**Mobile machine-tending robot**

**Who needs it, and why**
- Small machine shops with a few CNC machines and no room for fenced cells. One robot drives between machines, loads blanks and brings finished parts back.
- They want a six-axis collaborative arm with a vacuum tool and a camera, on a battery-driven base with its controls and a parts deck.

**Goals and targets**
- Payload 10 kg, tool included
- Reach from shoulder axis to last wrist axis: at least 1,150 mm
- Repeatability ±0.05 mm, relative to the arm's own foot
- Picks smooth, flat blanks from 250 × 150 mm upward, without a compressed-air line
- Deck 650 to 800 mm above the floor; carries 500 N
- Travels at 1.3 m/s or more; stops within 1.1 m once braking begins
- Runs 6 hours on a charge at a mean draw of 300 W

**Limits**
- With the arm folded: no wider than 700 mm, no longer than 1,000 mm
- No heavier than 300 kg
- Floors up to 8 mm out of flat under the robot, whether hump, dip or twist
- Coolant mist and dust: arm to IP54

**People nearby**
- Nobody is fenced off. It must notice people on every side, with safety functions to PL d.
- Any stop, power loss included, must hold the arm and the gripped blank.

**Must fit**
- Tools with an ISO 9409-1-50-4-M6 flange
- Customers' fixtures for 8 mm T-slots at 40 mm pitch

**Making and service**
- 120 a year
- We are a robot integrator with machining, sheet-metal and assembly shops. Simple patterns and small moulds are acceptable; die-casting dies and press tools are not.
- Final assembly has one bay, so units must be built and checked aside.
- A customer's technician must be able to change a joint, a wheel drive or the battery with hand tools.

# The design

## Where the arm stands

The payload at full reach sizes almost everything. I make the upper arm 607 mm, the forearm 568 and the wrist length 125, so the last axis reaches 1,300 mm. The payload alone then asks 10 × 9.81 × 1.30 = 128 N m of the shoulder. With the arm's own weight, and the tool pointing down, I estimate 254 N m there and 120 N m at the elbow.

An arm in the middle of the base would be steadier, but it would reach only 875 mm past the bumper and cut the deck in two. I put it 292 mm toward one end. It then reaches 1,167 mm past that bumper and leaves 577 mm of deck in one piece.

## Six wheels on a bad floor

Two driven wheels at mid-length let the base turn on the spot; four castors carry the corners. On a rigid chassis a dip would leave a drive wheel hanging. Sprung drive wheels would follow the floor, but the body would heel as the arm moves.

Instead, each drive wheel shares a swing arm with the far castor, pivoted 140 mm behind the axle. The two castors under the arm share a cross rocker, so the chassis rests on three pivots. The swing arms move ±2.75°, which lets a wheel follow about 11 mm of rise or dip between the castors. The rocker moves ±1.57°, or 436 × tan 1.57° = 12 mm across its castors.

## Standing firm without jacks

Three pivots are poor support for a reaching arm. At mid-length the triangle is only 136 mm wide to each side. I allow the shoulder 340 N m including acceleration, which shifts the floor's reaction by 340 / 2,384 N = 143 mm. The robot could heel over onto the rocker's stop.

Jacks would cure this, but need room, drives and time at every machine. I lock the rocker instead, with an electric clamp on each side. Together they hold 2 × 1,200 N × 0.138 m = 331 N m, and the swing posts carry part of the 340 N m. I then take the side limit at the swing posts, 194.5 mm from the middle, although the drive wheels stand farther out. That leaves 51 mm; I reckon on 25 until a tipping test. A shoulder brake that falls in at a power loss can pass 480 N m, or 201 mm, and lift the far wheels. So the controller holds the shoulder to 30°/s above 45° of elevation and 50°/s below, which should keep the lift under 1 mm; the tipping test must include this.

The price is speed. The braked treads resist an estimated 63 N m of twist, so the controller holds the base joint to 40 N m, and to 35°/s when the arm is stretched out and loaded.

## Driving and stopping

Braking at 1.2 m/s² from 1.5 m/s takes 1.5² / 2.4 = 0.94 m. With 50 kg on the deck, each wheel needs 293 × 1.2 × 0.075 / 2 = 13.2 N m; its drive is rated at 22. The treads need 352 N of grip. At an estimated 985 N on both, the second battery's share left out, and a friction of 0.6, they have 591 N.

One scanner would leave a blind side. Two 275° scanners at opposite corners see all round through a 28 mm slit in the covers. Safety edges and two stop buttons back them up.

## One joint in three sizes

A planetary gear with 3 arcminutes of play would let the wrist wander 1.1 mm at full reach. I use strain wave gears, with one crossed roller bearing at each output and an encoder on both motor and output.

The shoulder and base joints are rated at 280 N m, the elbow at 130 and the wrists at 48, with peaks of 450, 200 and 70. At 120°/s the large joint would deliver 280 × 2.09 = 586 W, which the gear's losses bring close to the motor's 800 W; at the 50°/s that the shoulder is allowed here, it is 244 W. The first wrist joint needs about 41 N m at worst. The brakes, seen through the gears, hold 480, 200 and 60 N m, above each static load.

Cables outside the arm would snag on machine doors. Each joint has a steel centre tube instead, with a 17 mm bore in the large size. A power pair and a bus cable pass through it from joint to joint; only the bus goes on to the tool. There are no hard stops; software limits cable twist.

## Castings, seams and covers

Arm links milled from solid would waste most of the billet, and dies are ruled out. Sand-cast A356 aluminium suits 120 sets a year and gives hollow links with 4 to 5 mm walls. At the upper arm's waist, 110 mm across, the 450 N m peak gives 450,000 / 41,400 mm³ = 11 MPa.

Castings join by spigot and socket. In the largest seam twelve radial M5 screws share 450 / 0.0665 = 6,770 N, or 564 N each. A rubber band covers them. Lip seals, O-rings and foam gaskets keep mist out.

The joint's cases are turned aluminium. Its shafts and output flanges are C45 with ground bearing seats. The six joint caps come from four small two-plate moulds, so they have draft and even walls. Odd shapes needed once or twice per robot are printed.

The chassis is laser-cut 8 and 10 mm plate, welded. The covers are mostly 1.5 mm sheet, laser cut and rolled at the corners.

## Gripping without an air line

An ejector would need a compressor on board, so I buy an electric vacuum generator. Four 50 mm cups cover 215 × 128 mm. At 0.8 bar of vacuum they pull 4 × 157 = 628 N against a 7 kg blank's 69 N. Held on edge, an oily blank has a friction of about 0.1, or 63 N, and slides off, so the controller keeps the cups facing down on a blank until ribbed cups pass a slip test. A check valve and a standby supply are to keep the grip through a stop; if the batteries fail, the valve is alone, and how long it holds must be tested. The camera looks down beside the cups; its hood hangs 36 mm below them, so it is soft silicone and folds on the work.

## Deck, power and cables

The deck is sawn T-slot profile on a welded tube frame, 725 mm up. With 500 N on one side plank over the widest opening, 500 × 225 / 4 = 28 N m gives about 6 MPa.

The shift needs 1,800 Wh. The 48 V, 40 Ah battery alone would hold 1,920 when new, but only 1,536 at 80%, and the wheel motors and the scanners' slit leave no room for a longer pack. It lies low, at the end away from the arm. A second one of 20 Ah stands over the arm controller, on a bridge of folded 3 mm steel; together they hold 48 × 60 = 2,880 Wh. Two contactors cut motor and brake power together, while a separate 24 V supply keeps encoders, vacuum and camera alive.

## Building and servicing

Joint cores, arm tubes, skirts, door, cabinet frame and tool head are built aside. Each joint goes on complete with its driver board, so it can be run and checked first. The chassis takes its running gear first, then electrics, covers and cabinet. The arm goes on from the foot outward, threading leads; then the caps close, and the tool goes on last.

To change a joint, the technician opens its cap, frees the leads, peels off the bands at both its seams and undoes the radial screws. The wheel drives come out with the skirts off. The large battery slides out at the far end, but only after the long covers, skirts and shelves are off. I accept that for a low battery. The small one comes out at the side, with the service panel off.

## Check against the brief

- **Payload 10 kg:** not shown yet with the tool pointing down. I estimate 254 of 280 N m and 120 of 130 N m, too close for estimated weights; the arm's parts must be summed before release, and the pose tested. Missed for continuous work at full stretch with the tool held out level: the blank is then 0.96 m from the elbow, which needs about 140 N m, over its rating but under its 200 N m peak. The shoulder gains the same 20 N m and comes to 274 of its 280. Does the buyer need this pose without pauses, once the slip test allows it? Then the elbow's drive must be rated at least a tenth above 140 N m, and the shoulder's must be stronger too, to carry the heavier elbow. With the 3 kg tool on top of 10 kg, shoulder and elbow need about 292 and 140 N m, over their continuous ratings.
- **Reach:** met, 1,300 mm.
- **Repeatability:** to be tested.
- **Blank size, no air line:** met; the cups cover 215 × 128 mm.
- **Deck:** met, 725 mm high, 500 N at about 6 MPa, where the profile yields at 160 or more.
- **Travel speed:** met, 1.5 m/s.
- **Stopping:** 0.94 m calculated; the load that braking toward the arm's end takes off the treads is still to be worked out, and the stop to be tested on an oily floor.
- **Six hours:** met on paper, new and with age. At 80% the two batteries still hold 48 × 60 × 0.8 = 2,304 Wh against 1,800, for some 13 kg with the bridge. The mean draw is to be tested.
- **Width and length:** met, 592 mm over the bumper caps and 865 mm over the arm's service connector. With the upper arm upright and the forearm folded over the deck, the hood clears the deck by about 50 mm, so tall parts limit this pose.
- **Mass:** about 243 kg by groups; it may near 275. That is within a tenth of the limit, so a full parts list must confirm it before release; to be weighed.
- **Floor:** met, 11 mm of hump or dip and 12 mm of twist.
- **IP54, noticing people and PL d:** to be tested and assessed. The safety controller is rated PL d.
- **Holding at a stop:** the brakes exceed every static load; the blank's hold is to be tested, cups facing down.
- **Tool flange:** met. The tool's connector takes up 2 mm of the recess, and in one 6.2 mm deep, pilots longer than 4 mm would have to be shortened. So the recess is 8.2 mm deep, which leaves 6.2 free, and our own tool's pilot is 6 mm long to reach the connector.
- **Fixtures:** met with T-nuts or T-bolts that drop in from above, as the slots' ends are closed.
- **Volume and tooling:** met; patterns and four small moulds.
- **Hand-tool service:** met, with slow access to the large battery.

The main weak spot is the arm's restrained pace on a base without jacks.

Not yet in the model that follows:
- Stronger elbow and shoulder drives, which wait for the buyer's answer.
- Ribbed cups, which wait for the slip test.

design.py (build123d, millimetres) builds the pieces and their assembly, and ends with product, the parts list, where each made piece names the folder of its shop programs. Its other words: bodies: what moves as one, the first standing still; joins: how the copies of a body hold; joints: a tree, each at 0 in the pose drawn; stops: copies that meet at the end of a range; couples: gears, screws, belts and cables; rolls: how it runs on the floor; cables: drawn only; order: each copy with the way it comes from, and how far; show: about six seconds of the product at work; along: threaded on before the wire is fixed; carries: the load of its use; yearly: how many are made in a year; spec: the ratings, loads, sizes and flows of such a product; drives: what moves each axis; tools: tool points with their payload. Part 1 of 5:

FILE: design.py
"""Mobile manipulator: a six-axis cobot with a vacuum tool, on a control cabinet and a two-wheel driving base."""

import math
from collections import defaultdict
from dataclasses import dataclass, replace
from functools import cache

from build123d import *


# ---------------------------------------------------------------- screws and fits
# Screws are 12.9 in the arm and 8.8 elsewhere; those without a lock nut are set with medium threadlocker
PITCH = {2: 0.4, 3: 0.5, 4: 0.7, 5: 0.8, 6: 1, 8: 1.25, 12: 1.75}
TAP_DRILL = {3: 2.5, 4: 3.3, 5: 4.2, 6: 5, 8: 6.8, 12: 10.2}
CLEAR = {3: 3.4, 4: 4.5, 5: 5.5, 6: 6.6, 8: 9, 12: 13.5}
HEAD = {3: 5.5, 4: 7, 5: 8.5, 6: 10, 8: 13, 12: 18}  # ISO 4762
KEY = {3: 2.5, 4: 3, 5: 4, 6: 5, 8: 6, 12: 10}
COUNTERBORE = {3: 5.9, 4: 7.4, 5: 9, 6: 10.6, 8: 14}
CLINCH_HOLE, RIVET_NUT = {3: 4.2, 4: 5.4}, (6, 10)  # self-clinching nuts; an M4 rivet nut's shank and length
SLIP = 0.06  # play of a pilot or spigot, taken off the shaft
TIGHT = 0.02  # interference of a press fit
BOND = 0.06  # play of a glued seat
SHIM, NIP = 0.2, 0.03  # behind each ring of a crossed roller bearing lies a shim, picked to the measured ring so that its retainer nips it by this much
GRIP = 0.96  # free size of rubber on what it grips
LEAD_IN = 0.5
PLATE_EDGE, SHEET_EDGE = 0.5, 0.3  # cut edges that a hand or a lead meets are broken by this much

# ---------------------------------------------------------------- arm
ARM_AT = (-14, -292)
SHOULDER_HEIGHT, UPPER_ARM, FOREARM = 176.5, 607, 568
WRIST_OFFSET, WRIST_LENGTH, FLANGE_LENGTH = 191, 125, 108.5
POSE = {"J1": 2.8, "J2": 22.5, "J3": 98.5, "J4": -32, "J5": 90, "J6": 103}
GAP = 0.5  # between two castings that turn on each other
BAND_WALL = 1.5
SOCKET_STEP = 4  # the shoulder that a spigot stops on
O_RING = 1.5


@dataclass(frozen=True)
class Seam:
    """A spigot in a socket. Under the blue band lie a ring of radial screws, and the spigot's dowel in a slot of the socket's lip."""

    name: str
    d: float
    band: float
    socket: float
    depth: float
    screw: int
    screw_length: int
    count: int
    pin_length: int

    lip = property(lambda s: s.d - 2 * BAND_WALL)
    seat = property(lambda s: s.lip / 2 - s.screw - 0.2)  # radius that the screw heads bear on
    grip = property(lambda s: s.screw_length - (s.seat - s.socket / 2))
    pin = property(lambda s: s.screw + 1)
    pin_depth = property(lambda s: math.floor(s.grip))
    slot = property(lambda s: (s.pin + TIGHT, (s.band + s.pin + 1) / 2))  # width, depth


LARGE_SEAM = Seam("Large", d=152, band=11, socket=133, depth=17, screw=5, screw_length=12, count=12, pin_length=16)
ELBOW_SEAM = Seam("Elbow", d=118, band=9, socket=102, depth=14, screw=4, screw_length=10, count=12, pin_length=12)
WRIST_SEAM = Seam("Wrist", d=88, band=8, socket=75, depth=12, screw=3, screw_length=8, count=12, pin_length=10)
FORE_SEAM = Seam("Forearm", d=88, band=9, socket=70, depth=13, screw=4, screw_length=10, count=16, pin_length=12)  # the forearm's root takes the elbow's 200 N m


@dataclass(frozen=True)
class Port:
    """The mouth of a plug or terminal on a driver board. Its lead leaves level, climbs toward a peak and there turns down"""

    x: float
    y: float
    heading: float
    height: float
    peak: float
    straight: float = 2.5

    def ahead(self, length):
        return self.x + length * math.cos(math.radians(self.heading)), self.y + length * math.sin(math.radians(self.heading))


@dataclass(frozen=True)
class Plugs:
    """Where the leads meet a driver board"""

    motor: Port
    power: tuple  # of the pair that passes the side branch, and of the pair that passes the centre tube
    bus: tuple  # likewise
    brake: Port
    encoder: tuple  # radius, angle
    thermistor: tuple  # x, y; the motor's
    keypad: tuple = None
    outlet: Port = None  # the fused 48 V for the wrists
    lugs: bool = False  # the thick leads end in ring lugs on screw terminals


def polar(radius, angle):
    return radius * math.cos(math.radians(angle)), radius * math.sin(math.radians(angle))


ON_LUG, IN_TERMINAL, IN_BUS_PLUG, IN_BRAKE_PLUG = 8.5, 3, 1.6, 2.2  # a lead's height over the board; all of them leave sideways
LARGE_PLUGS = Plugs(
    Port(20.5, 0, 0, ON_LUG, ON_LUG), power=(Port(0, 24, 60, ON_LUG, ON_LUG, 16), Port(0, 24, -90, ON_LUG, ON_LUG)),
    bus=(Port(6.5, -35, 0, IN_BUS_PLUG, 7), Port(0, -20, 90, IN_BUS_PLUG, 7)), brake=Port(*polar(37, 135), 135, IN_BRAKE_PLUG, 5.5, 1.5),
    encoder=(30, 155), thermistor=(26, 27.75), outlet=Port(-16, 27.5, -90, IN_TERMINAL, 8, 3.5), lugs=True)
WRIST_PLUGS = Plugs(
    Port(15.5, 0, 0, IN_TERMINAL, 7, 1.5), power=(Port(15.5, 10, 0, IN_TERMINAL, 7, 1.5), Port(0, -22, 90, IN_TERMINAL, 13.5, 2.6)),
    bus=(Port(11.5, -11.5, 0, IN_BUS_PLUG, 8), Port(0, 25, -90, IN_BUS_PLUG, 13.5, 2.6)), brake=Port(*polar(23, 140), 140, IN_BRAKE_PLUG, 5.5, 1.5),
    encoder=(23, 155), thermistor=(20, 18.5), keypad=(25, 228))
LUG_PITCH, PHASE_PITCH, LUG_HOLE = 11, 17, {3: 3.2, 4: 4.3}  # of the large board's screw terminals


def lug_screws(plugs):
    """Size and place of each screw terminal: plus, minus and the motor's three phases."""
    x, y, motor = plugs.power[0].x, plugs.power[0].y, plugs.motor.x
    return [(4, (x + LUG_PITCH / 2, y)), (3, (x - LUG_PITCH / 2, y)), *((3, (motor, k * PHASE_PITCH)) for k in (1, 0, -1))] if plugs.lugs else []


@dataclass(frozen=True)
class Ball:
    """A thin deep-groove ball bearing with a rubber seal on each side (2RS)"""

    number: int
    bore: float
    outside: float
    width: float
    grams: float

    land = property(lambda b: b.bore + 2.5)  # a shoulder that meets the inner ring only
    rim = property(lambda b: b.outside - 3)  # and one that meets the outer ring only


BALLS = {ball.number: ball for ball in (
    Ball(6807, 35, 47, 7, 29), Ball(6806, 30, 42, 7, 26), Ball(6805, 25, 37, 7, 22), Ball(6804, 20, 32, 7, 18),
    Ball(6704, 20, 27, 4, 6), Ball(6703, 17, 23, 4, 4), Ball(6701, 12, 18, 4, 3))}


@dataclass(frozen=True)
class Core:
    """The drive of a joint; z runs rearward from the housing's front face. Its sizes are those of the bought parts"""

    seam: Seam
    bore: float  # of the housing
    bolts: tuple  # retainer screws: size, length, count, circle
    ledge: float
    retainer: float
    seal: tuple  # shaft, outside, width
    roller: tuple  # crossed roller bearing: bore, outside, width
    gear_size: int
    ratio: int
    gear_length: float
    spline: tuple  # circular spline: outside, width
    spline_bolts: tuple
    flex: tuple  # flexspline: cup, boss, boss length
    flex_bolts: tuple
    wave_width: float
    case_recess: float
    case_floor: float
    stator: tuple  # outside, bore, length over the windings, stack
    rotor_bore: float
    watts: int
    balls: tuple  # the rotor's located front bearing, its floating rear bearing, and the tail bearing between rotor shaft and cable tube
    plate: float  # fitted height of the bowed plate that holds the front bearing
    bow: tuple  # that plate's thickness, and its bow from rim to rim when free, in degrees
    washer: float  # thickness of the wave washer
    tube: tuple  # outside, bore
    brake: tuple  # outside, length, N m
    post_circle: float
    standoff: float  # between read head and driver board
    board: tuple  # diameter, bore, the flat that the leads pass
    grommet: float  # wall of the rubber in the board's bore
    plugs: Plugs
    lead: float  # the motor's
    grams: tuple  # circular spline, flexspline, wave generator, roller bearing, stator, rotor, brake

    name = property(lambda c: c.seam.name)
    cup_d = property(lambda c: c.stator[0] + 6)
    roller_end = property(lambda c: c.retainer + c.roller[2])
    ledge_at = property(lambda c: c.roller_end + 3)
    gear_at = property(lambda c: c.roller_end + 1.5)
    gear_end = property(lambda c: c.gear_at + c.gear_length)
    spline_at = property(lambda c: c.gear_end - c.spline[1])
    wave_end = property(lambda c: c.gear_end - 2)
    front, rear, tail = (property(lambda c, k=k: BALLS[c.balls[k]]) for k in range(3))
    plate_d = property(lambda c: c.flex[0] + 4)  # its rim lies under the circular spline
    bow_radius = property(lambda c: c.plate_d**2 / 8 / (c.plate - c.bow[0]))  # as fitted
    front_at = property(lambda c: c.gear_end + c.plate - NIP)
    cup_floor = property(lambda c: c.plate + c.front.width + 1.5)
    floor_end = property(lambda c: c.gear_end + c.cup_floor)
    stator_at = property(lambda c: c.floor_end + 1)
    stack_at = property(lambda c: c.stator_at + (c.stator[2] - c.stator[3]) / 2)
    shield_at = property(lambda c: c.stator_at + c.stator[2] + 1)
    cup_end = property(lambda c: c.shield_at + SHIELD_SPIGOT)
    brake_at = property(lambda c: c.cup_end + 1.5)
    brake_end = property(lambda c: c.brake_at + c.brake[1])
    shaft_end = property(lambda c: c.brake_end + 4)
    tail_at = property(lambda c: c.shaft_end - c.tail.width)
    head_at = property(lambda c: c.brake_end + HEAD_STANDOFF)
    board_at = property(lambda c: c.head_at + BOARD_T + c.standoff)
    board_top = property(lambda c: c.board_at + BOARD_T)
    nose = property(lambda c: c.front.bore - 1)  # the shaft's ends, each with a flat
    journal = property(lambda c: c.rear.bore - 1)
    nose_flat = property(lambda c: c.nose / 2 - SHAFT_FLAT)
    flat = property(lambda c: c.journal / 2 - SHAFT_FLAT)
    shaft_bore = property(lambda c: c.tube[0] + 1.5)
    boss_end = property(lambda c: c.roller_end - 2.5)
    flange_floor = property(lambda c: c.retainer - 1)
    lead_circle = property(lambda c: c.stator[0] - 5 - c.lead)  # the motor's lead leaves the windings rearward, within the cup's outline
    lead_hole = property(lambda c: c.lead + 1.5)  # the lead doesn't move here; it lies in a glass-fibre sleeve, bedded in silicone
    dowel = property(lambda c: c.bolts[0])
    pin = property(lambda c: (c.dowel, c.spline[1] + c.case_floor - 1, c.dowel + 1, PIN_SHANK))  # the diamond pin's head, through circular spline and gear case, and its shank in the motor cup
    ring_at = property(lambda c: c.head_at + BOARD_T + AIR_GAP)  # the output's encoder ring, whose lip stops on the cable tube's end
    tube_end = property(lambda c: c.ring_at + ENCODER_WIDTH)


PILOT, SHIELD_SPIGOT, BRAKE_PILOT, BOARD_T = 3, 8, 1.5, 1.6
HEAD_STANDOFF, AIR_GAP, ENCODER_WIDTH = 5, 0.7, 3.5  # 4.8 is left between the turning ring and a wrist's board, whose longest pins stand out 2.9
SET_SCREW, RING_ANGLE = (2, 6), 120  # holds an encoder ring; on the cable tube it lies between two posts
SHAFT_FLAT, LINER = 0.7, 0.8  # the flats that drive the wave generator and the brake's hub; wall of a cable bush
K5, R6 = 0.01, 0.035  # the ground seats of the ball bearings, and of the wave generator's H7 bore, whose grip takes the gear's 280 N of thrust
G6, FLOAT = 0.012, 0.3  # the cable tube's ground tail, on which the tail bearing's inner ring slides, and how far it may slide each way
WAVE_WASHER, WAVES, WAVE_ROOM = (2.5, 2.1), 3, 1  # width and free height; fitted height. It preloads the rotor's bearings with 55, 46 and 36 N, at 800 MPa or less
PLATE_ROOM = 0.3  # the gap behind a bearing plate's crown, so that it presses on the bearing and never on the motor cup
DIAMOND, DIAMOND_PLAY = (0.8, 30), 0.02  # a diamond pin's width in diameters and the slant of its flanks; its lands lie this much under size
PIN_SHANK, PIN_SUNK = 6, 0.2  # a core pin's shank: its length, and how far its shoulder lies under the motor cup's face
POST_ANGLE, BRAKE_ANGLE, SHIELD_ANGLE = 60, 30, 90  # where each set of three begins

LARGE = Core(
    LARGE_SEAM, bore=143, bolts=(5, 30, 8, 132), ledge=12, retainer=8, seal=(90, 108, 6), roller=(80, 120, 16),
    gear_size=32, ratio=120, gear_length=44, spline=(110, 20), spline_bolts=(5, 35, 12, 100), flex=(82, 52, 14), flex_bolts=(8, 30, 8, 40), wave_width=14,
    case_recess=112, case_floor=6, stator=(115, 70, 40, 24), rotor_bore=40, watts=800, balls=(6806, 6807, 6704), plate=2, bow=(1.5, 18), washer=0.6,
    tube=(22, 17), brake=(90, 20, 4), post_circle=62, standoff=9, board=(88, 20, 38), grommet=1.5, plugs=LARGE_PLUGS, lead=5, grams=(380, 230, 280, 700, 1200, 350, 750))
ELBOW = Core(
    ELBOW_SEAM, bore=110, bolts=(4, 25, 8, 100), ledge=10, retainer=6.5, seal=(68, 82, 5), roller=(60, 90, 13),
    gear_size=25, ratio=100, gear_length=37, spline=(85, 14), spline_bolts=(4, 25, 12, 75), flex=(64, 40, 11), flex_bolts=(6, 25, 8, 30), wave_width=11,
    case_recess=84, case_floor=5, stator=(85, 52, 30, 18), rotor_bore=34, watts=550, balls=(6805, 6806, 6703), plate=1.5, bow=(1.2, 18), washer=0.5,
    tube=(18, 14), brake=(72, 15, 2), post_circle=62, standoff=8, board=LARGE.board, grommet=LARGE.grommet, plugs=LARGE_PLUGS, lead=4, grams=(180, 110, 130, 300, 520, 140, 350))
WRIST = Core(
    WRIST_SEAM, bore=82, bolts=(3, 20, 6, 73.5), ledge=8, retainer=5, seal=(47, 58, 4), roller=(40, 65, 10),
    gear_size=17, ratio=100, gear_length=32.5, spline=(60, 9), spline_bolts=(3, 20, 12, 54), flex=(44, 30, 9), flex_bolts=(5, 20, 6, 22), wave_width=8,
    case_recess=61, case_floor=5, stator=(60, 37, 26, 16), rotor_bore=28, watts=200, balls=(6804, 6805, 6701), plate=1.5, bow=(1.2, 15), washer=0.4,
    tube=(13, 10), brake=(56, 14, 0.6), post_circle=48, standoff=9, board=(66, 10, 27), grommet=LINER, plugs=WRIST_PLUGS, lead=3, grams=(65, 40, 45, 160, 210, 55, 190))
CORES = (LARGE, ELBOW, WRIST)

# In J1 and J2 a soft pad and a bar lead the bridge's heat to two bosses of the casting: at 17 A the board is 20 K over the joint's air.
HEAT_BAR, HEAT_X, HEAT_SCREWS = (12, 104, 6), 32.5, 94
HEAT_PAD, PAD_GAP = (11, 50, 2), 1.6  # free, and as squeezed
BOSS_HEIGHT, BOSS_STOCK, SPOT_FACE = 12, 2, 18
HEAT_SEAT = LARGE.board_at - PAD_GAP - HEAT_BAR[2]
HEAT_HOLES = [Pos(HEAT_X, way * HEAT_SCREWS / 2, HEAT_SEAT) for way in (1, -1)]


@dataclass(frozen=True)
class Housing:
    """A barrel along z that ends in a rounded square, with a side branch along x."""

    name: str
    core: Core
    start: float  # where the skin begins
    length: float
    bulge: float
    end: float  # half the width of the rounded square
    edge: float
    dish: tuple  # half width, depth
    branch: Seam
    branch_at: float
    reach: float
    blend: tuple  # how far the branch's blend runs along the barrel: forward, rearward
    cut: tuple  # the cap's seam: distance behind the branch, slant
    wall: float
    post: float = 0  # the posts that carry the cap
    squareness: float = 2.6

    d = property(lambda h: h.core.seam.d)
    mouth = property(lambda h: Pos(h.reach, 0, h.branch_at) * Rot(Y=90))
    cap_plane = property(lambda h: Plane(Pos(0, 0, h.branch_at + h.cut[0]) * Rot(Y=-h.cut[1])))
    cap_rim = property(lambda h: h.cap_plane.offset(GASKET_GAP))
    dish_floor = property(lambda h: h.length - h.dish[1] - INLAY)


CAP_WALL, INLAY = 2.5, 1
GASKET, GASKET_GAP, GASKET_INSET = (3, 1.5), 1, 0.6  # foam between casting and cap, which the cap's posts let it squeeze by a third
CAP_BOSS, CAP_SOCKET, CAP_RIB, CAP_TONGUE, MOULD_DRAFT = 9, (6.6, 1.5), 1.2, 3, 0.6
CAP_ROUND = 2  # inside, where the dish meets the cap's end
GATE_WELL, GATE_AT = (9, 0.6), (10, 0)  # the sprue's vestige lies in a well under the inlay or keypad
LARGE_HOUSING = Housing("Large", LARGE, 0, 192, bulge=2, end=65, edge=3, dish=(50, 2), branch=LARGE_SEAM, branch_at=83, reach=111, blend=(6, 14), cut=(65, 26), wall=5, post=15)
ELBOW_HOUSING = Housing("Elbow", ELBOW, 0, 158, bulge=2, end=52, edge=4, dish=(41, 1), branch=ELBOW_SEAM, branch_at=71, reach=71.5, blend=(8, 5), cut=(52, 17), wall=4.5, post=9)
WRIST_HOUSING = Housing(
    "Wrist", WRIST, 0, 146, bulge=1, end=41, edge=4, dish=(32, 2), branch=WRIST_SEAM, branch_at=67.5, reach=70, blend=(16, 10), cut=(37, 26), wall=4, post=12, squareness=2.35)
TOOL_HOUSING = replace(WRIST_HOUSING, name="Tool", length=166, dish=(33, 0), reach=WRIST_LENGTH - GAP - WRIST_HOUSING.branch_at, blend=(12, 8), cut=(43, 29), post=32)
ELBOW_PIECE = Housing("Elbow piece", ELBOW, ELBOW_SEAM.band, 123, bulge=2, end=54, edge=5, dish=(41, 6), branch=FORE_SEAM, branch_at=60, reach=70, blend=(5, 8), cut=(56, 0), wall=4.5)
KEYPAD_D = 40
END_BORE, END_FLANGE = 92, 4  # the core's opening, which the elbow's end cap closes


@dataclass(frozen=True)
class Link:
    """A waisted tube along z with a spigot at each end; radii are evenly spaced, and the far end lies lean to one side."""

    length: float
    radii: tuple
    lean: float
    wall: float
    ends: tuple

    far = property(lambda t: Pos(t.lean, 0, t.length) * Rot(X=180))


FOOT_HEIGHT = SHOULDER_HEIGHT - GAP - LARGE_HOUSING.branch_at
UPPER_OFFSET = LARGE_HOUSING.reach + GAP + LARGE_HOUSING.branch_at
FORE_OFFSET = WRIST_OFFSET - WRIST_HOUSING.reach - GAP - WRIST_HOUSING.branch_at
UPPER_LEAN = UPPER_OFFSET - ELBOW_HOUSING.branch_at - GAP - ELBOW_PIECE.branch_at - FORE_OFFSET
UPPER_LINK = Link(UPPER_ARM - LARGE_HOUSING.reach - ELBOW_HOUSING.reach, (76, 67.5, 60.5, 56.5, 55, 56, 59), UPPER_LEAN, 5, (LARGE_SEAM, ELBOW_SEAM))
FORE_LINK = Link(FOREARM - ELBOW_PIECE.reach - WRIST_HOUSING.reach, (44, 40.5, 38, 37.5, 39.5, 42, 44), 0, 4.5, (FORE_SEAM, WRIST_SEAM))

FOOT_D, FOOT_RIM, FOOT_WAIST, FOOT_WALL = 210, 18, (83.5, 50), 7
FOOT_BOLTS, FOOT_POCKET_FLOOR, FOOT_POCKET_ROOT, FOOT_POCKET_ANGLE = 180, 16, 72, 38
FOOT_DOWELS, FOOT_DOWEL_D = 196, 6  # a round dowel centres the foot
FOOT_PIN = (FOOT_DOWEL_D, 8.5, 4, 8)  # the diamond pin that clocks it: its head, caught between adapter and foot, and its shank
SOCKET_PAD, SOCKET_Z, SOCKET_BORE, SOCKET_SCREWS = (34, 46), 25, 20, 30  # Han 3A bulkhead housing: two M3 at 30

# ---------------------------------------------------------------- tool; z counts down from the flange's face
ISO_PILOT, ISO_RECESS, ISO_CIRCLE, ISO_DEPTH, ISO_DOWEL = 63, 31.5, 50, 8.2, 6.01  # ISO 9409-1-50-4-M6; the connector's collar fills the last 2 of the recess, and leaves 6.2 for a pilot
TOOL_FLANGE_D, TOOL_FLANGE_STEP, TOOL_FLANGE_FLOOR = 86, 6, 15
TOOL_FLANGE_LENGTH = FLANGE_LENGTH - GAP - TOOL_HOUSING.branch_at
STEM_FLANGE, STEM_D, STEM_LENGTH = (63, 10), 28, 68
STEM_SPIGOT, TOOL_BORE, CROSS_SCREW_Z = (24, 24), 14, -9  # centres the tool's plate and collar; two screws through the collar draw it to one side
# The tool's connector lies in the middle of the flange. Its halves are clocked to the ISO dowel, and meet only when dowel and pilot have entered.
SOCKET_NECK, SOCKET_FLOAT, SOCKET_COLLAR, SOCKET_LENGTH = 17, 0.25, (29, 2), 16  # the socket floats this much each way
SOCKET_PIN, SOCKET_PIN_AT = (3, 8), 12.5
PLUG_NOSE, PLUG_FLAT, PLUG_KEY, PLUG_LENGTH = (10, 4), 4, (4, 2), 16  # the key's width and depth in the stem's pilot
PUMP_PILOT, TOOL_DOWEL = 3, 4
TOOL_PLATE, TOOL_PLATE_Y, TOOL_WINDOW, TOOL_WINDOW_Y = (72, 105, 6), -33, (48, 12), 54
COLLAR_D, COLLAR_LENGTH, COLLAR_CIRCLE = 64, 24, 50
PUMP_TOP = STEM_LENGTH + TOOL_PLATE[2] + COLLAR_LENGTH
PUMP_NECK, PUMP_D, PUMP_FLATS, PUMP_LENGTH, PUMP_SCREWS = 68, 82, 46, 110, (24, 50)
SPIDER_TOP, SPIDER_T, SPIDER_EYE, CUP_GRID, HOLDER_THREAD = PUMP_TOP + PUMP_LENGTH, 14, 46, (165, 78), 16
CUP_D, CUP_LENGTH, CUP_TOP, HOSE, HOSE_Z = 50, 42, 238, 4, 33
NIPPLE_D, BARB_D = 10, 12.4
BRACKET, BRACKET_WINDOW, BRACKET_SCREWS = (56, 8, 86), (40, 38), 40
BRACKET_IN = 1.5  # from the tool plate's end, which leaves a wall round the counterbores of its screws
CAMERA, CAMERA_SCREWS, LENS_D, LENS_LENGTH, HOOD_D, HOOD_LENGTH = 29, 20, 29, 46, 52, 110

# ---------------------------------------------------------------- base and cabinet
WIDTH, LENGTH, CORNER, SHEET = 570, 830, 45, 1.5
SKIRT_Z, SHELF_Z, COVER_Z, PLATE_Z, CABINET_Z, DECK_Z, DECK_TOP = 28, 167.5, 197, 290, 300, 710, 725
SEAM_GAP = 0.5
SKIRT_SEAM, COVER_SEAM = 263, (112, 247)
TONGUE, TONGUE_Y = (68, 104, 2), 254  # carries an end skirt's return on to the side skirt's screws
SKIRT_SCREWS_Z, END_SCREW_Z, COVER_SCREWS_Z, COVER_SCREW_IN = (59, 139), 76, (213, 273), 6.5
LIGHT_Z, LIGHT_RUN, LIGHT_FOOT = (130.5, 135, 152), (62, 51), (11, 27, 31)  # run: along the end and along the side, from the corner's tangent
BUMPER_Z, BUMPER_T, BUMPER_CAP, BUMPER_SCREWS = (24, 44), 10, 14, (-200, 0, 200)
OVAL, OVAL_AT, OVAL_WELL, OVAL_SCREWS = (190, 80), (-109, 242), (160, 58, 6), 177
OVAL_STOP, OVAL_BUTTONS, OVAL_START = (-51, 1), [(x, z) for x in (-9, 21) for z in (-14, 14)], (54, 0)
RECESS, RECESS_AT, RECESS_DEPTH = 62, (28, 243), 25
STOP_AT, STOP_CUP, STOP_DEPTH = (195, 627), 66, 30
CABINET_BUTTONS, CABINET_KEY = [(59, 626), (99, 626)], (196, 546)
DOOR_OPENING, DOOR_Z, DOOR_GAP, DOOR_DEPTH, DOOR_PIVOT = (642, 372), 495, 1.5, 18, (8, 10)
VENT_RINGS, VENT_PITCH, VENT_D, FAN, FAN_SCREWS = 5, 10, 4, (120, 25), 105
LATCH, LATCH_AT, LATCH_CUTOUT, LATCH_SCREWS, LATCH_SPINDLE = (41, 110), (-272, 493), (28, 88), 98, 30
SLOT_PITCH, SLOT_W, DECK_LENGTH, PLANK_SLOTS = 40, 8, 810, (4, 5)
SLOT_ROOM, SLOT_FLOOR = (16, 6), 5.5  # takes M8 T-nuts
DECK_SEAL, DECK_SQUEEZE = (10.5, 12), 2  # foam round the deck, which closes the slots' ends
ANTENNA_AT, ARM_PLUG_Z, ARM_PLUG = (160, 600), 440, (26, 45)  # on the far end; the arm's plug on its controller
ADAPTER, ADAPTER_BOLTS, ADAPTER_SLOT, CABLE_HOLE = (210, 240, 20), (160, 206), (64, 100), 30
LIGHT_LEAD, BUMPER_LEAD, CLAMP_LEAD, WEB_HOLE = (370, 143), (60, 41), (-258, 128), 16  # holes for their leads
WEB_LEADS = [(way * LIGHT_LEAD[0], LIGHT_LEAD[1]) for way in (1, -1)] + [CLAMP_LEAD]
SCANNER_AT, SCANNER_D, SCANNER_SCREWS = (208, -348), 88, 64

STEEL, FLOOR_Z, FLOOR_INSET = 8, 28, 2  # the chassis; the floor's edge backs the skirts behind the bumpers
FLOOR_TOP = FLOOR_Z + STEEL
WEB_X, WING_Y, CORE_Y, CORE_X = 120, 228, 330, 190
WEB_OUT = WEB_X + STEEL / 2
RAIL, RAIL_X, RAIL_SCREWS = (40, 10), 136, (-300, -100, 100, 300)
SHELF_SCREWS = [(x, way * y) for x, y in ((255, WING_Y), (WEB_X, 395)) for way in (1, -1)]
SHELF_SEAM = 60  # the shelf is laid round the chassis in two like halves, which meet this far off the middle
PLUG_PITCH, PLUG_RIM = 23, (WIDTH / 2 - 7, LENGTH / 2 - 7)
SHELF_PLUGS = [  # spare fixing points, each closed by a screw: a row of three at the side and at the end, and single ones along the rim
    *((252, -119 + PLUG_PITCH * k) for k in (-1, 0, 1)), *((PLUG_PITCH * k, -375) for k in (-1, 0, 1)), (257, 271), (PLUG_RIM[0], 85), (0, -PLUG_RIM[1]),
    *((x, way * y) for x, y in ((PLUG_RIM[0], 316), (174, PLUG_RIM[1])) for way in (1, -1))]
WHEEL_D, WHEEL_W, WHEEL_X, WHEEL_CIRCLE = 150, 40, 245, 46
AXLE_Z = WHEEL_D / 2
# On each side a swing arm rocks on a post, with the drive wheel at one end and the far castor at the other.
# No spring carries the body, so it doesn't heel, and the wheels follow 11 mm of rise or dip between the castors (a 7% change of slope).
SWING_X, SWING_T, SWING_REACH, SWING_PIN, SWING_PILOT = 182, 25, 140, 25, 16
SWING_MIDDLE = SWING_X + SWING_T / 2
SWING_BEAM, SWING_NECK, SWING_TRAVEL = 28, (5, 50), 4.5  # under the axle; over it, where it passes the wing; its play each way in the wing's slot
SWING_FLANGE, SWING_CIRCLE = (60, 8), 48  # of the post
CASTOR_HEIGHT, CASTOR_SCREWS, CASTOR_WHEEL, CASTOR_TRAIL = 100, 54, (65, 36), 25
CASTOR_ROOM, CASTOR_MOUTH = 130, 70  # its hole in the floor, and where that opens toward the skirt
CASTOR_AT, CASTOR_TOP = (SWING_MIDDLE + CASTOR_SCREWS / 2, 322), CASTOR_SCREWS + 18
# The two castors under the arm are on a cross rocker, so all six wheels bear on a floor that is twisted by up to 12. When the base has parked, a clamp
ROCKER, ROCKER_REACH, ROCKER_PLAY = (540, 40, 40), 218, 3.5  # length, width, height; to each castor; its play up and down in the webs' windows
ROCKER_Y, ROCKER_Z = -CASTOR_AT[1], CASTOR_HEIGHT + STEEL + ROCKER[2] / 2
CHEEK_AT, CHEEK_Z, PIN_FLANGE, PIN_CIRCLE = 26.5, (-32, 27), (50, 6), 38  # the two plates that carry its pin, about the pin's middle
CLAMP, CLAMP_TOP, CLAMP_SCREWS = (72, 76, 28), 18, (44, -43)  # likewise
DRIVE_PILOT, DRIVE_CIRCLE = 70, 84
TUBE, TUBE_WALL, POST_AT, FRAME_TOP, CROSS_RAIL_Y = 40, 2, (263, 345), 700, -150  # the cabinet's frame
POST_FOOT_BOLTS = (-33, -58)  # inward from a post
DECK_SCREWS = [(way * x, y) for x in (80, 120, 240) for way in (1, -1) for y in (-POST_AT[1], 90, POST_AT[1])]
TAB, TAB_T, TAB_HOLE = 25, 2, 16
COVER_TABS = [(-215, -LENGTH / 2, 0), (85, -LENGTH / 2, 0), (-WIDTH / 2, -250, -90), (-WIDTH / 2, 200, -90)]
SKIN_TABS = [(x, -LENGTH / 2, 0) for x in (-140, 140)]
PANEL_SCREWS_Z, PANEL_T = (340, 630), 2
PLATE_WINDOW, PLATE_WINDOW_Y = (190, 130), 5  # for the cables, and for a key to the battery's inner screws
DOOR_AXIS = (-WIDTH / 2 + DOOR_PIVOT[0], DOOR_OPENING[0] / 2 - DOOR_PIVOT[1])
DOOR_SIZE = tuple(size - 2 * DOOR_GAP for size in DOOR_OPENING)
PIVOT_SPACER = DOOR_Z - DOOR_SIZE[1] / 2 - CABINET_Z


@dataclass(frozen=True)
class Unit:
    """A bought box of electrics, held by four screws through its foot flanges"""

    name: str
    bought: str
    size: tuple
    grams: int
    finish: str
    screw: int = 4
    inset: float = 12

    holes = property(lambda u: [(x * (u.size[0] / 2 - u.inset), y * (u.size[1] / 2 + 7)) for x in (-1, 1) for y in (-1, 1)])


BATTERY = Unit("Battery", "LiFePO4 battery 48 V 40 Ah with protection board, thermistor, CAN, a port for a second pack and a solid-state main switch with push-button input", (220, 255, 200), 19000, "#27364a paint", 6, 40)
SMALL_BATTERY = Unit("Small battery", "LiFePO4 battery 48 V 20 Ah with protection board, CAN, a 40 A fuse and a solid-state main switch that the first pack works", (240, 180, 130), 9500, "#27364a paint", inset=40)
POWER = Unit("Power unit", "48 V power unit 80 A: branch fuses, two stop contactors with a second pole for the arm's brakes, charging relays, braking resistor and 24 V 240 W converter", (200, 80, 110), 2600, "aluminium", inset=30)
WHEEL_DRIVER = Unit("Wheel driver", "servo driver 48 V 15 A, 45 A peak, with safe torque off and brake output", (90, 100, 45), 450, "black paint", inset=25)
SAFETY = Unit("Safety controller", "safety controller 24 V 6 W, PL d, with two contactor outputs, two stop outputs and safe speed monitoring", (60, 150, 45), 450, "#e0b400 plastic")
NAVIGATION = Unit("Navigation controller", "navigation controller 24 V 15 W with inertial unit", (60, 150, 45), 700, "black paint")
ARM_CONTROLLER = Unit("Arm controller", "cobot controller 48 V 2000 W peak with safety inputs, CAN, a 30 A arm fuse, and 2 A fuses for the standby and the brakes' 24 V", (340, 200, 190), 9000, "light grey paint", 6)
COMPUTER = Unit("Computer", "fanless industrial PC 24 V 45 W", (190, 140, 70), 2400, "aluminium")
ROUTER = Unit("Router", "industrial wireless router 24 V 6 W with five Ethernet ports", (90, 100, 35), 400, "black paint")
FLOOR_UNITS = [(BATTERY, 0, 190), (POWER, 0, -105), (WHEEL_DRIVER, 55, -225), (WHEEL_DRIVER, -55, -225)]
PLATE_UNITS = [(ARM_CONTROLLER, 45, 200), (COMPUTER, 120, -180), (ROUTER, -120, -180), (SAFETY, 200, -6), (NAVIGATION, -200, -6)]
BRIDGE, BRIDGE_T, BRIDGE_LEG, BRIDGE_SCREWS = (348, 216, 201), 3, 120, (394, 80)  # carries the small battery over the arm controller: width inside, length, height
CONTACT_AT, CONTACT_SCREWS, STRAP_AT = (-60, 243), 120, (0, 0)  # charging contacts and earth strap

UP = (Align.CENTER, Align.CENTER, Align.MIN)
DOWN = (Align.CENTER, Align.CENTER, Align.MAX)


# ================================================================ shared features
def profile(*corners):
    """Half the section of a turned piece, from corners (diameter, z) or (diameter, z, chamfer)."""
    points, outline = [Vector(c[0] / 2, 0, c[1]) for c in corners], []
    for k, corner in enumerate(corners):
        neighbours = (points[k - 1], points[(k + 1) % len(points)])
        outline += [points[k] + (other - points[k]).normalized() * corner[2] for other in neighbours] if len(corner) > 2 else [points[k]]
    return Face(Wire.make_polygon(outline))


def ring(bore, outside, z0, z1, edge=0):
    """Half the section of a plain ring."""
    return profile(*((d, z, edge) if edge else (d, z) for d, z in ((bore, z0), (outside, z0), (outside, z1), (bore, z1))))


def around(count, diameter, z, start=None):
    """Places on a bolt circle; without a start they straddle the x axis."""
    first = 180 / count if start is None else start
    return [Rot(Z=first + 360 * k / count) * Pos(diameter / 2, 0, z) for k in range(count)]


def radial(count, radius, z, start=None):
    """Places round a cylinder, each with its z pointing outward."""
    return [place * Rot(Y=90) for place in around(count, 2 * radius, z, start)]


def hole(diameter, depth):
    Cylinder(diameter / 2, depth, align=DOWN, mode=Mode.SUBTRACT)


def tapped(size, depth):
    """A blind thread, drilled three pitches deeper."""
    hole(size, depth)
    hole(TAP_DRILL[size], depth + 3 * PITCH[size])


def counterbored(size, depth):
    hole(CLEAR[size], depth)
    hole(COUNTERBORE[size], size + 0.2)


def countersunk(size, depth, sunk=0.0):
    """For an ISO 10642 head, which lies sunk below the face."""
    cone = (2.24 * size - CLEAR[size]) / 2 + sunk
    hole(CLEAR[size], depth)
    Cone(CLEAR[size] / 2, CLEAR[size] / 2 + cone, cone, align=DOWN, mode=Mode.SUBTRACT)


def break_edges(sheet, thick, size):
    """Chamfers the outline and the windows of a plate or cover on both faces. Size 0 leaves it as the laser cuts it."""
    normals = defaultdict(list)
    for face in sheet.faces():
        for edge in face.edges():
            normals[edge].append(face.normal_at(edge.position_at(0.5)))
    square = [edge for edge, pair in normals.items() if abs(pair[0].dot(pair[-1])) < 0.1]
    if size:
        chamfer([edge for edge in square if not edge.is_closed and abs(edge.length - thick) > 0.01], size)


def thread(size, place, depth, male=False, pitch=None):
    """A bought part's thread, from a place down its z."""
    return {"male": male, "d": size, "pitch": pitch or PITCH[size], "from": spot(place), "to": spot(place, 0, 0, -depth)}


def spot(place, x=0, y=0, z=0):
    return [round(v, 3) for v in (place * Pos(x, y, z)).position]


def heading(place, x=0, y=0, z=1):
    return [round(v, 6) for v in ((place * Pos(x, y, z)).position - place.position).normalized()]


# ================================================================ standard parts
@cache
def make_screw(standard, size, length):
    with BuildPart() as screw:
        tip = [(0, -length), (size, -length, 0.6 * PITCH[size])]
        if standard == "ISO4762":
            top, key = size, KEY[size]
            revolve(profile(*tip, (size, 0), (HEAD[size], 0), (HEAD[size], top, size / 12), (0, top)), Axis.Z)
        elif standard == "ISO7380":
            top, key = 0.55 * size, KEY[size] - 0.5
            revolve(profile(*tip, (size, 0), (1.9 * size, 0), (1.9 * size, 0.15 * top), (1.5 * size, 0.7 * top), (0.9 * size, top), (0, top)), Axis.Z)
        else:
            top, key = 0, KEY[size] - 0.5
            revolve(profile(*tip, (size, -0.62 * size), (2.24 * size, 0), (0, 0)), Axis.Z)
        with BuildSketch(Plane.XY.offset(top)):
            RegularPolygon(key / 2, 6, major_radius=False)
        extrude(amount=-0.4 * size, mode=Mode.SUBTRACT)
    return screw.part


@cache
def make_ring(bore, outside, width, edge=0):
    """A washer, a spacer, a panel nut or one ring of a bearing."""
    with BuildPart() as part:
        revolve(ring(bore, outside, 0, width, edge), Axis.Z)
    return part.part


@cache
def make_clinch_nut(size):
    with BuildPart() as nut:
        body, height, shank = {3: (6.3, 1.5), 4: (7.9, 2)}[size] + (CLINCH_HOLE[size],)
        revolve(profile((size, -0.9), (shank, -0.9), (shank, 0), (body, 0), (body, height), (size, height)), Axis.Z)
    return nut.part


def make_lock_nut():
    """ISO 10511 M4"""
    with BuildPart() as nut:
        with BuildSketch():
            RegularPolygon(3.5, 6, major_radius=False)
        extrude(amount=3.2)
        revolve(profile((0, 3.2), (6.6, 3.2), (6.6, 5, 0.5), (0, 5)), Axis.Z)
        Cylinder(2, 5, align=UP, mode=Mode.SUBTRACT)
    return nut.part


@cache
def make_dowel(d, length):
    with BuildPart() as dowel:
        revolve(profile((0, 0), (d, 0, d / 10), (d, length, d / 10), (0, length)), Axis.Z)
    return dowel.part


def make_diamond_pin(d, head, shank_d, shank):
    """Its head stands on z = 0. Its round shank is pressed in with the relieved sides, on x, toward and away from the pilot or dowel that centres."""
    lands, across = d - DIAMOND_PLAY, DIAMOND[0] * d / 2
    along = across / math.tan(math.radians(DIAMOND[1]))
    with BuildPart() as pin:
        revolve(profile((0, -shank), (shank_d, -shank, LEAD_IN), (shank_d, 0), (lands, 0), (lands, head, d / 10), (0, head)), Axis.Z)
        with BuildSketch():
            Circle(d)
            Polygon((across, 0), (0, along), (-across, 0), (0, -along), align=None, mode=Mode.SUBTRACT)
        extrude(amount=head, mode=Mode.SUBTRACT)
    return pin.part


def make_set_screw():
    """Its point is z = 0."""
    size, length = SET_SCREW
    with BuildPart() as screw:
        revolve(profile((0, 0), (size, 0, 0.3), (size, length, 0.2), (0, length)), Axis.Z)
        with BuildSketch(Plane.XY.offset(length)):
            RegularPolygon(0.45, 6, major_radius=False)
        extrude(amount=-1.5, mode=Mode.SUBTRACT)
    return screw.part


@cache
def make_o_ring(bore):
    with BuildPart() as o_ring:
        Torus((bore + O_RING) / 2, O_RING / 2)
    return o_ring.part


@cache
def make_standoff(length):
    with BuildPart() as standoff:
        with BuildSketch():
            RegularPolygon(2.75, 6, major_radius=False)
        extrude(amount=length)
        Cylinder(1.5, 5, align=DOWN)
        with Locations((0, 0, length)):
            hole(3, min(length - 0.6, 8))
    return standoff.part


@cache
def make_bush(bore, outside, length, collar):
    """A flanged plain bush; the flange's underside is z = 0."""
    with BuildPart() as bush:
        revolve(profile((bore, -length), (outside, -length, 0.3), (outside, 0), (outside + 3, 0), (outside + 3, collar), (bore, collar, 0.3)), Axis.Z)
    return bush.part


def make_grommet(seat, length, wall=1.5):
    """A rubber bush that keeps leads off the edge of a hole."""
    return make_bush(seat - 2 * wall, seat / GRIP, length, 1)


# ================================================================ the arm's skin
TURN = [math.pi + k * math.pi / 16 for k in range(32)]


def on_outline(half, fullness, angle, z):
    """A point of a circle (fullness 2) or of a rounded square."""
    c, s = math.cos(angle), math.sin(angle)
    radius = half / (abs(c) ** fullness + abs(s) ** fullness) ** (1 / fullness)
    return Vector(radius * c, radius * s, z)


def on_barrel(h, angle, z, inset=0):
    run = max(z - h.start, 0) / (h.length - h.start)
    taper = max(run - 0.3, 0) ** 1.7 / 0.7**1.7
    half = h.d / 2 + h.bulge * math.sin(math.pi / 2 * min(run / 0.3, 1))
    return on_outline(half - (h.d / 2 + h.bulge - h.end) * taper - inset, 2 + (h.squareness - 2) * taper, angle, z)


def loop(points):
    return Wire([Edge.make_spline(points, periodic=True, parameters=list(range(len(points) + 1)))])


def rounded_square(h, half, z):
    return loop([on_outline(half, h.squareness, angle, z) for angle in TURN])


@cache
def barrel(h, inset=0, short=0):
    """The barrel's skin, or a face that lies inset inside it and ends short of it."""
    heights = [h.start + (h.length - short - h.start) * k / 8 for k in range(9)]
    return Solid.make_loft([loop([on_barrel(h, angle, z, inset) for angle in TURN]) for z in heights])


@cache
def branch(h, inset=0):
    """The side branch, which leaves its band square and runs out along the barrel."""
    radius, spread, ribs = h.branch.d / 2 - inset, 0.97 * math.asin(min(h.branch.d / h.d + 0.15, 1)), []
    for turn in TURN:
        c, s = math.cos(turn), math.sin(turn)
        start = Vector(h.reach - h.branch.band, radius * s, h.branch_at + radius * c)
        angle, z = spread * s, h.branch_at + (radius + (h.blend[0] * (1 - c) + h.blend[1] * (1 + c)) / 2) * c
        foot, beside, behind = (on_barrel(h, angle + da, z + dz, inset + 0.5) for da, dz in ((0, 0), (0.01, 0), (0, 0.5)))
        normal = (beside - foot).cross(behind - foot).normalized()
        along = start - foot - normal * (start - foot).dot(normal)
        below = on_barrel(h, math.asin(abs(start.Y) / (h.d / 2 + h.bulge - inset)), start.Z, inset)
        ribs.append(Edge.make_bezier(start, start - Vector(0.45 * (start.X - below.X), 0, 0), foot + along * 0.45, foot))
    rings = [loop([rib.position_at(k / 6) for rib in ribs]) for k in range(7)]
    inside = Shell.make_loft([rings[-1], Vertex(0, 0, h.branch_at)], ruled=True)
    return Solid(Shell([Face(rings[0]), *Shell.make_loft(rings).faces(), *inside.faces()]))


def behind_socket(seam):
    """How far from its mouth a socket's thick wall reaches."""
    return seam.depth + SOCKET_STEP


@cache
def housing_room(h):
    """The hollow as cast: an even wall, but for the collar at the front and the branch's socket."""
    seam, c = h.branch, h.core
    with BuildPart() as room:
        add(branch(h, h.wall))
        split(bisect_by=Plane.YZ.offset(h.reach - behind_socket(seam)), keep=Keep.BOTTOM)
        add(barrel(h, h.wall, -5))
        with Locations(h.mouth):
            Cylinder(seam.socket / 2 - SOCKET_STEP, behind_socket(seam) + 4, align=DOWN)
        if h is ELBOW_PIECE:
            Cylinder(h.d / 2, behind_socket(c.seam), align=UP, mode=Mode.SUBTRACT)
            Cylinder(c.seam.socket / 2 - SOCKET_STEP, behind_socket(c.seam) + 1, align=UP)
            split(bisect_by=h.cap_plane.offset(-END_FLANGE), keep=Keep.BOTTOM)
        else:
            Cylinder(h.d / 2, c.ledge_at + c.ledge, align=UP, mode=Mode.SUBTRACT)
    return room.part


def heat_bosses():
    """As cast; they run out to the wall along the core's draw"""
    with BuildPart() as bosses:
        with BuildSketch(Plane.XY.offset(HEAT_SEAT - BOSS_HEIGHT)):
            with Locations((HEAT_X, 0)), GridLocations(0, HEAT_SCREWS + 20, 1, 2):
                SlotCenterToCenter(20, HEAT_BAR[0], rotation=90)
        extrude(amount=BOSS_HEIGHT + BOSS_STOCK)
    return bosses.part

def cut_socket(seam, mouth):
    """A socket with its lead-in, the ring of counterbored holes and the dowel's slot; the mouth's z points outward."""
    with Locations(mouth):
        add(Solid.revolve(profile((0, 0), (seam.socket + 2 * LEAD_IN, 0), (seam.socket, -LEAD_IN), (seam.socket, -seam.depth), (0, -seam.depth)), 360, Axis.Z), mode=Mode.SUBTRACT)
        with Locations(radial(seam.count, seam.lip / 2, -seam.band / 2)):
            counterbored(seam.screw, (seam.lip - seam.socket) / 2 + 1)
        Box(seam.d / 2, *seam.slot, align=(Align.MIN, Align.CENTER, Align.MAX), mode=Mode.SUBTRACT)


def seam_pin(seam, radius):
    """A place on the axis of a spigot's dowel, seen from the socket's mouth."""
    return radial(1, radius, -seam.band / 2, 0)[0]


def make_housing(h):
    c = h.core
    with BuildPart() as housing:
        add(barrel(h) + branch(h))
        with Locations(h.mouth):
            Cylinder(h.branch.lip / 2, h.branch.band, align=DOWN)
        split(bisect_by=h.cap_plane, keep=Keep.BOTTOM)
        add(housing_room(h) - heat_bosses() if c is LARGE else housing_room(h), mode=Mode.SUBTRACT)
        if c is LARGE:
            with Locations(HEAT_HOLES):
                Cylinder(SPOT_FACE / 2, 2 * BOSS_STOCK, align=UP, mode=Mode.SUBTRACT)
                tapped(4, 7.5)
        inside = c.ledge_at + c.ledge
        revolve(profile((0, 0), (c.bore + 2 * LEAD_IN, 0), (c.bore, LEAD_IN), (c.bore, c.ledge_at), (c.cup_d + 1, c.ledge_at), (c.cup_d + 1, inside), (0, inside)), Axis.Z, mode=Mode.SUBTRACT)
        size, _, count, circle = c.bolts
        with Locations(around(count, circle, inside)):
            hole(size, c.ledge)
        with Locations((circle / 2, 0, inside)):
            hole(c.dowel - TIGHT, c.ledge)
        cut_socket(h.branch, h.mouth)
    return housing.part


def make_elbow_piece():
    h = ELBOW_PIECE
    with BuildPart() as piece:
        add(barrel(h) + branch(h))
        Cylinder(h.core.seam.lip / 2, h.start, align=UP)
        with Locations(h.mouth):
            Cylinder(h.branch.lip / 2, h.branch.band, align=DOWN)
        split(bisect_by=h.cap_plane, keep=Keep.BOTTOM)
        add(housing_room(h), mode=Mode.SUBTRACT)
        with Locations(h.cap_plane):
            hole(END_BORE, END_FLANGE)
        cut_socket(h.core.seam, Rot(X=180))
        cut_socket(h.branch, h.mouth)
    return piece.part


def closed_barrel(h, inset=0):
    """The barrel with a round edge at its end."""
    radius = max(h.edge - inset, 1)
    shoulder, arc = h.length - inset - radius, [math.radians(15 * k) for k in range(7)]
    side = [loop([on_barrel(h, angle, h.start + (shoulder - h.start) * k / 8, inset) for angle in TURN]) for k in range(9)]
    edge = [loop([on_barrel(h, angle, shoulder + radius * math.sin(a), inset + radius * (1 - math.cos(a))) for angle in TURN]) for a in arc]
    return Solid(Shell([Face(side[0]), *Shell.make_loft(side).faces(), *Shell.make_loft(edge).faces(), Face(edge[-1])]))


def cap_skin(h, rim):
    """The barrel's end behind the seam, with its dish."""
    half, depth = h.dish
    with BuildPart() as skin:
        add(closed_barrel(h))
        split(bisect_by=rim, keep=Keep.TOP)
        if depth:
            add(Solid.make_loft([rounded_square(h, half - depth, h.length - depth), rounded_square(h, half + 1, h.length + 1)]), mode=Mode.SUBTRACT)
    return skin.part


def inlay_outline(h, grown, z):
    """Of the inlay that hides the cap's screws, or of the keypad in its place."""
    return Wire.make_circle(KEYPAD_D / 2 + grown, Plane.XY.offset(z)) if h is TOOL_HOUSING else rounded_square(h, h.dish[0] - h.dish[1] - 1 + grown, z)


def cap_screw_seat(h):
    return h.length if h is TOOL_HOUSING else h.dish_floor


def cap_outside(h):
    """The cap as a solid, with all that the mould's cavity forms."""
    c, seat = h.core, cap_screw_seat(h)
    with BuildPart() as outside:
        add(cap_skin(h, h.cap_rim))
        extrude(Face(inlay_outline(h, 0.3, h.dish_floor)), amount=INLAY, dir=(0, 0, 1), mode=Mode.SUBTRACT)
        with Locations(around(3, c.post_circle, seat, POST_ANGLE)):
            countersunk(3, seat - c.board_top - h.post)
        with Locations((*GATE_AT, h.dish_floor)):
            Cone(GATE_WELL[0] / 2 - 2 * GATE_WELL[1], GATE_WELL[0] / 2, GATE_WELL[1], align=DOWN, mode=Mode.SUBTRACT)
        if h is TOOL_HOUSING:
            with Locations((0, 0, h.dish_floor)):
                hole(8, CAP_WALL)
    return outside.part


def cap_room(h):
    """Its hollow: an even wall, and three bosses whose sockets slip over the posts"""
    c, ceiling = h.core, h.length - CAP_WALL
    end = c.board_top + h.post - CAP_SOCKET[1]
    with BuildPart() as room:
        add(closed_barrel(h, CAP_WALL))
        add(Solid.make_loft([inlay_outline(h, 1.5, h.dish_floor - CAP_WALL), inlay_outline(h, 3 + h.dish[1], ceiling + 0.5)]), mode=Mode.SUBTRACT)
        if h.dish[1]:
            fillet(room.faces().filter_by(Plane.XY).sort_by(Axis.Z)[-1].inner_wires()[0].edges(), CAP_ROUND)
        with Locations(around(3, c.post_circle, end, POST_ANGLE)):
            Cone(CAP_BOSS / 2, CAP_BOSS / 2 + 0.2, ceiling + 0.5 - end, align=UP, mode=Mode.SUBTRACT)
            Cylinder(CAP_SOCKET[0] / 2, CAP_SOCKET[1], align=UP)
        split(bisect_by=h.cap_plane.offset(-2 * CAP_TONGUE), keep=Keep.TOP)
    return room.part


def cap_ribs(h):
    """Four ribs, whose tongues enter the housing"""
    ribs = []
    for angle in TURN[::8]:
        z = h.cap_plane.origin.Z + h.d / 2 * math.cos(angle) * math.tan(math.radians(h.cut[1]))
        edge = on_barrel(h, angle, z, h.wall + 0.8)
        with BuildPart() as rib:
            with BuildSketch(Plane(edge - Vector(0, 0, CAP_TONGUE), x_dir=(edge.X, edge.Y, 0), z_dir=(0, 0, 1))):
                with Locations((-2, 0)):
                    Rectangle(h.wall + 4, CAP_RIB, align=(Align.MIN, Align.CENTER))
            extrude(amount=h.length - z + CAP_TONGUE, taper=-MOULD_DRAFT)
            add(closed_barrel(h, CAP_WALL - 0.5), mode=Mode.INTERSECT)
            with Locations(Pos(edge.X, edge.Y, z + 4) * Rot(Z=math.degrees(angle))):
                Box(20, 10, 10, align=(Align.MIN, Align.CENTER, Align.MAX), mode=Mode.SUBTRACT)
        ribs.append(rib.part)
    return ribs


def make_cap(h):
    with BuildPart() as cap:
        add(cap_outside(h))
        add(cap_room(h), mode=Mode.SUBTRACT)
        add(cap_ribs(h))
    return cap.part


def make_gasket(h):
    """It lies on the casting's seam, which is z = 0."""
    with BuildPart() as gasket:
        for inset, mode in ((GASKET_INSET, Mode.ADD), (GASKET_INSET + GASKET[0], Mode.SUBTRACT)):
            seam = barrel(h, inset).split(h.cap_plane, keep=Keep.BOTTOM).faces().filter_by(h.cap_plane)[0]
            extrude(h.cap_plane.to_local_coords(seam), amount=GASKET[1], dir=(0, 0, 1), mode=mode)
    return gasket.part


def make_inlay(h):
    with BuildPart() as inlay:
        extrude(Face(inlay_outline(h, 0, 0)), amount=INLAY, dir=(0, 0, 1))
    return inlay.part


def make_keypad():
    with BuildPart() as keypad:
        Cylinder(KEYPAD_D / 2, 4, align=UP)
        fillet(keypad.edges().sort_by(Axis.Z)[-1], 1.5)
    return keypad.part


def make_end_cap():
    h = ELBOW_PIECE
    seat = h.cap_plane.origin.Z
    with BuildPart() as cap:
        add(cap_skin(h, h.cap_plane))
        revolve(profile((0, seat), (END_BORE - 0.6, seat), (END_BORE - 0.6, seat - END_FLANGE, 1), (END_BORE - 6, seat - END_FLANGE), (END_BORE - 6, seat - 1.5), (0, seat - 1.5)), Axis.Z)
    return cap.part


def link_skin(t, inset=0):
    """Circles along the link; the far ones step aside along an easy S."""
    steps = len(t.radii) - 1
    rows = [(t.lean * (1 - math.cos(math.pi * k / steps)) / 2, t.length * k / steps, r - inset) for k, r in enumerate(t.radii)]
    return Solid.make_loft([Wire.make_circle(r, Plane((x, 0, z), x_dir=(1, 0, 0), z_dir=(0, 0, 1))) for x, z, r in rows])


def spigot_bore(seam):
    return seam.socket - 2 * seam.pin_depth


def link_room(t):
    """The hollow as cast: it narrows at each end to the spigot's bore."""
    with BuildPart() as room:
        add(link_skin(t, t.wall))
        for seam, end in zip(t.ends, (Pos(), t.far)):
            bore = spigot_bore(seam)
            add(end * Solid.revolve(profile((bore, -1), (seam.d, -1), (seam.d, 5 + (seam.d - bore) * 0.75), (bore, 5)), 360, Axis.Z), mode=Mode.SUBTRACT)
            add(end * Solid.revolve(ring(0, bore, -seam.depth, 1), 360, Axis.Z))
    return room.part


def make_link(t):
    with BuildPart() as link:
        add(link_skin(t))
        for seam, end in zip(t.ends, (Pos(), t.far)):
            spigot = seam.socket - SLIP
            add(end * Solid.revolve(profile((0, 0), (spigot, 0), (spigot, 1 - seam.depth, LEAD_IN), (0, 1 - seam.depth)), 360, Axis.Z))
        add(link_room(t), mode=Mode.SUBTRACT)
        for seam, end in zip(t.ends, (Pos(), t.far)):
            with Locations([end * place for place in radial(seam.count, seam.socket / 2, -seam.band / 2)]):
                hole(seam.screw, seam.grip + 1)
            with Locations(end * seam_pin(seam, seam.socket / 2)):
                hole(seam.pin - TIGHT, seam.grip + 1)
    return link.part


def make_band(seam):
    """As stretched onto its seat."""
    with BuildPart() as band:
        revolve(ring(seam.lip, seam.d, 0.1, seam.band - 0.1), Axis.Z)
    return band.part


def foot_flare(inset=0):
    """The foot's bell, from its sole to the band."""
    top, rim = FOOT_HEIGHT - LARGE_SEAM.band, FOOT_D / 2 - inset
    with BuildPart() as bell:
        with BuildSketch(Plane.XZ):
            with BuildLine():
                Polyline((LARGE_SEAM.d / 2 - inset, top), (0, top), (0, 0), (rim, 0), (rim - 0.6, FOOT_RIM - inset / 2))
                ThreePointArc((rim - 0.6, FOOT_RIM - inset / 2), (FOOT_WAIST[0] - inset, FOOT_WAIST[1] - inset / 2), (LARGE_SEAM.d / 2 - inset, top))
            make_face()
        revolve(axis=Axis.Z)
    return bell.part


def foot_pocket(grown=0, floor=FOOT_POCKET_FLOOR):
    """The V that clears one holding-down screw, with draft."""
    root, wide = FOOT_POCKET_ROOT - grown / math.sin(math.radians(FOOT_POCKET_ANGLE)), 70 * math.tan(math.radians(FOOT_POCKET_ANGLE))
    with BuildPart() as pocket:
        for z, back in ((floor, 0), (FOOT_HEIGHT, 3)):
            with BuildSketch(Plane.XY.offset(z)) as vee:
                Polygon((root - back, 0), (root - back + 70, -wide), (root - back + 70, wide), align=None)
                fillet(vee.vertices().sort_by(Axis.X)[0], 10 + grown)
        loft()
    return pocket.part


def foot_skin():
    with BuildPart() as skin:
        add(foot_flare())
        with PolarLocations(0, 4, 45):
            add(foot_pocket(), mode=Mode.SUBTRACT)
        with BuildSketch():
            with Locations((0, -FOOT_D / 2 + 13)):
                RectangleRounded(SOCKET_PAD[0] + 2, 30, 4)
        extrude(amount=SOCKET_PAD[1], taper=1.5)
        split(bisect_by=Plane.XZ.offset(FOOT_D / 2 + 0.5), keep=Keep.BOTTOM)
    return skin.part


def foot_room():
    with BuildPart() as room:
        add(foot_flare(FOOT_WALL))
        with PolarLocations(0, 4, 45):
            add(foot_pocket(FOOT_WALL - 1, -1), mode=Mode.SUBTRACT)
        with PolarLocations(FOOT_DOWELS / 2, 2):
            Cylinder(9, FOOT_HEIGHT / 2, align=UP, mode=Mode.SUBTRACT)
        split(bisect_by=Plane.XY.offset(FOOT_HEIGHT - behind_socket(LARGE_SEAM)), keep=Keep.BOTTOM)
        split(bisect_by=Plane.XZ.offset(FOOT_D / 2 - 10), keep=Keep.BOTTOM)
        Cylinder(LARGE_SEAM.socket / 2 - SOCKET_STEP, FOOT_HEIGHT, align=UP)
    return room.part


FOOT_SOCKET = Pos(0, -FOOT_D / 2 - 0.5, SOCKET_Z) * Rot(X=90)


def make_foot():
    with BuildPart() as foot:
        add(foot_skin())
        with Locations((0, 0, FOOT_HEIGHT)):
            Cylinder(LARGE_SEAM.lip / 2, LARGE_SEAM.band, align=DOWN)
        add(foot_room(), mode=Mode.SUBTRACT)
        cut_socket(LARGE_SEAM, Pos(Z=FOOT_HEIGHT))
        with Locations(around(4, FOOT_BOLTS, FOOT_POCKET_FLOOR)):
            counterbored(8, FOOT_POCKET_FLOOR)
        with Locations([place * Rot(X=180) for place in around(2, FOOT_DOWELS, 0, 0)]):
            hole(FOOT_DOWEL_D + TIGHT, 9)
        with Locations(FOOT_SOCKET):
            hole(SOCKET_BORE, 36)
            with GridLocations(0, SOCKET_SCREWS, 1, 2):
                tapped(3, 6.5)
    return foot.part


def make_arm_connector():
    """Han 3A housing with its locking bail, and its lid held up on a strap."""
    with BuildPart() as connector:
        with BuildSketch():
            Polygon((14, -13), (14, 13), (4, 20), (-4, 20), (-14, 13), (-14, -13), (-4, -20), (4, -20), align=None)
        extrude(amount=3)
        with BuildSketch():
            RectangleRounded(26, 22, 3)
        extrude(amount=24)
        with BuildSketch(Plane.XY.offset(12)):
            RectangleRounded(21, 17, 2)
        extrude(amount=12, mode=Mode.SUBTRACT)
        with BuildSketch(Plane.YZ):
            Polygon((-3, 12), (3, 10), (14, 38), (14, 42), (-2, 42), (-2, 39), (9, 37), align=None)
        extrude(amount=15, both=True)
        with Locations((0, -1, 24)):
            Box(27, 25, 20, align=UP, mode=Mode.SUBTRACT)
        with Locations((0, 0, 12)):
            Box(21, 17, 12, align=UP, mode=Mode.SUBTRACT)
        with Locations((-4, 31, 1.5)):
            Box(2, 26, 2)
        with BuildSketch():
            with Locations((0, 56)):
                RectangleRounded(27, 26, 4)
        extrude(amount=17)
        with BuildSketch(Plane.XY.offset(4)):
            with Locations((0, 56)):
                RectangleRounded(22, 21, 2)
        extrude(amount=13, mode=Mode.SUBTRACT)
        with Locations([(0, way * SOCKET_SCREWS / 2, 3) for way in (1, -1)]):
            hole(CLEAR[3], 3)
    return connector.part


# ================================================================ inside a joint
def o_ring_seat(seam):
    """Where the O-ring lies on an output flange, and its groove's diameter."""
    return -GAP - seam.depth + 2.7, seam.socket - 2.4


def make_output_flange(c):
    seam, tube = c.seam, c.tail.bore
    spigot, end, boss_end = seam.socket - SLIP, -GAP - seam.depth, c.boss_end
    rim, dish, web = seam.socket - 2 * math.ceil(seam.grip + 6 * PITCH[seam.screw] + 1), c.roller[0] - 9, -GAP - seam.band / 2
    groove_z, groove = o_ring_seat(seam)
    with BuildPart() as flange:
        revolve(profile(
            (rim, end, LEAD_IN), (spigot, end, LEAD_IN), (spigot, groove_z - 1), (groove, groove_z - 1), (groove, groove_z + 1), (spigot, groove_z + 1), (spigot, -GAP, LEAD_IN),
            (c.seal[0], -GAP), (c.seal[0], c.retainer, LEAD_IN), (c.roller[0], c.retainer), (c.roller[0], boss_end, LEAD_IN), (tube, boss_end, 0.2),
            (tube, c.flange_floor), (dish, c.flange_floor), (dish, web, LEAD_IN), (rim, web)), Axis.Z)
        size, _, count, circle = c.flex_bolts
        with Locations(around(count, circle, boss_end)):
            hole(CLEAR[size], boss_end - c.flange_floor)
        with Locations(radial(seam.count, seam.socket / 2, -GAP - seam.band / 2)):
            tapped(seam.screw, math.ceil(seam.grip + 1.5 * PITCH[seam.screw]))
        with Locations(Pos(Z=-GAP) * seam_pin(seam, seam.socket / 2)):
            hole(seam.pin - TIGHT, seam.pin_depth + 2.5)
    return flange.part
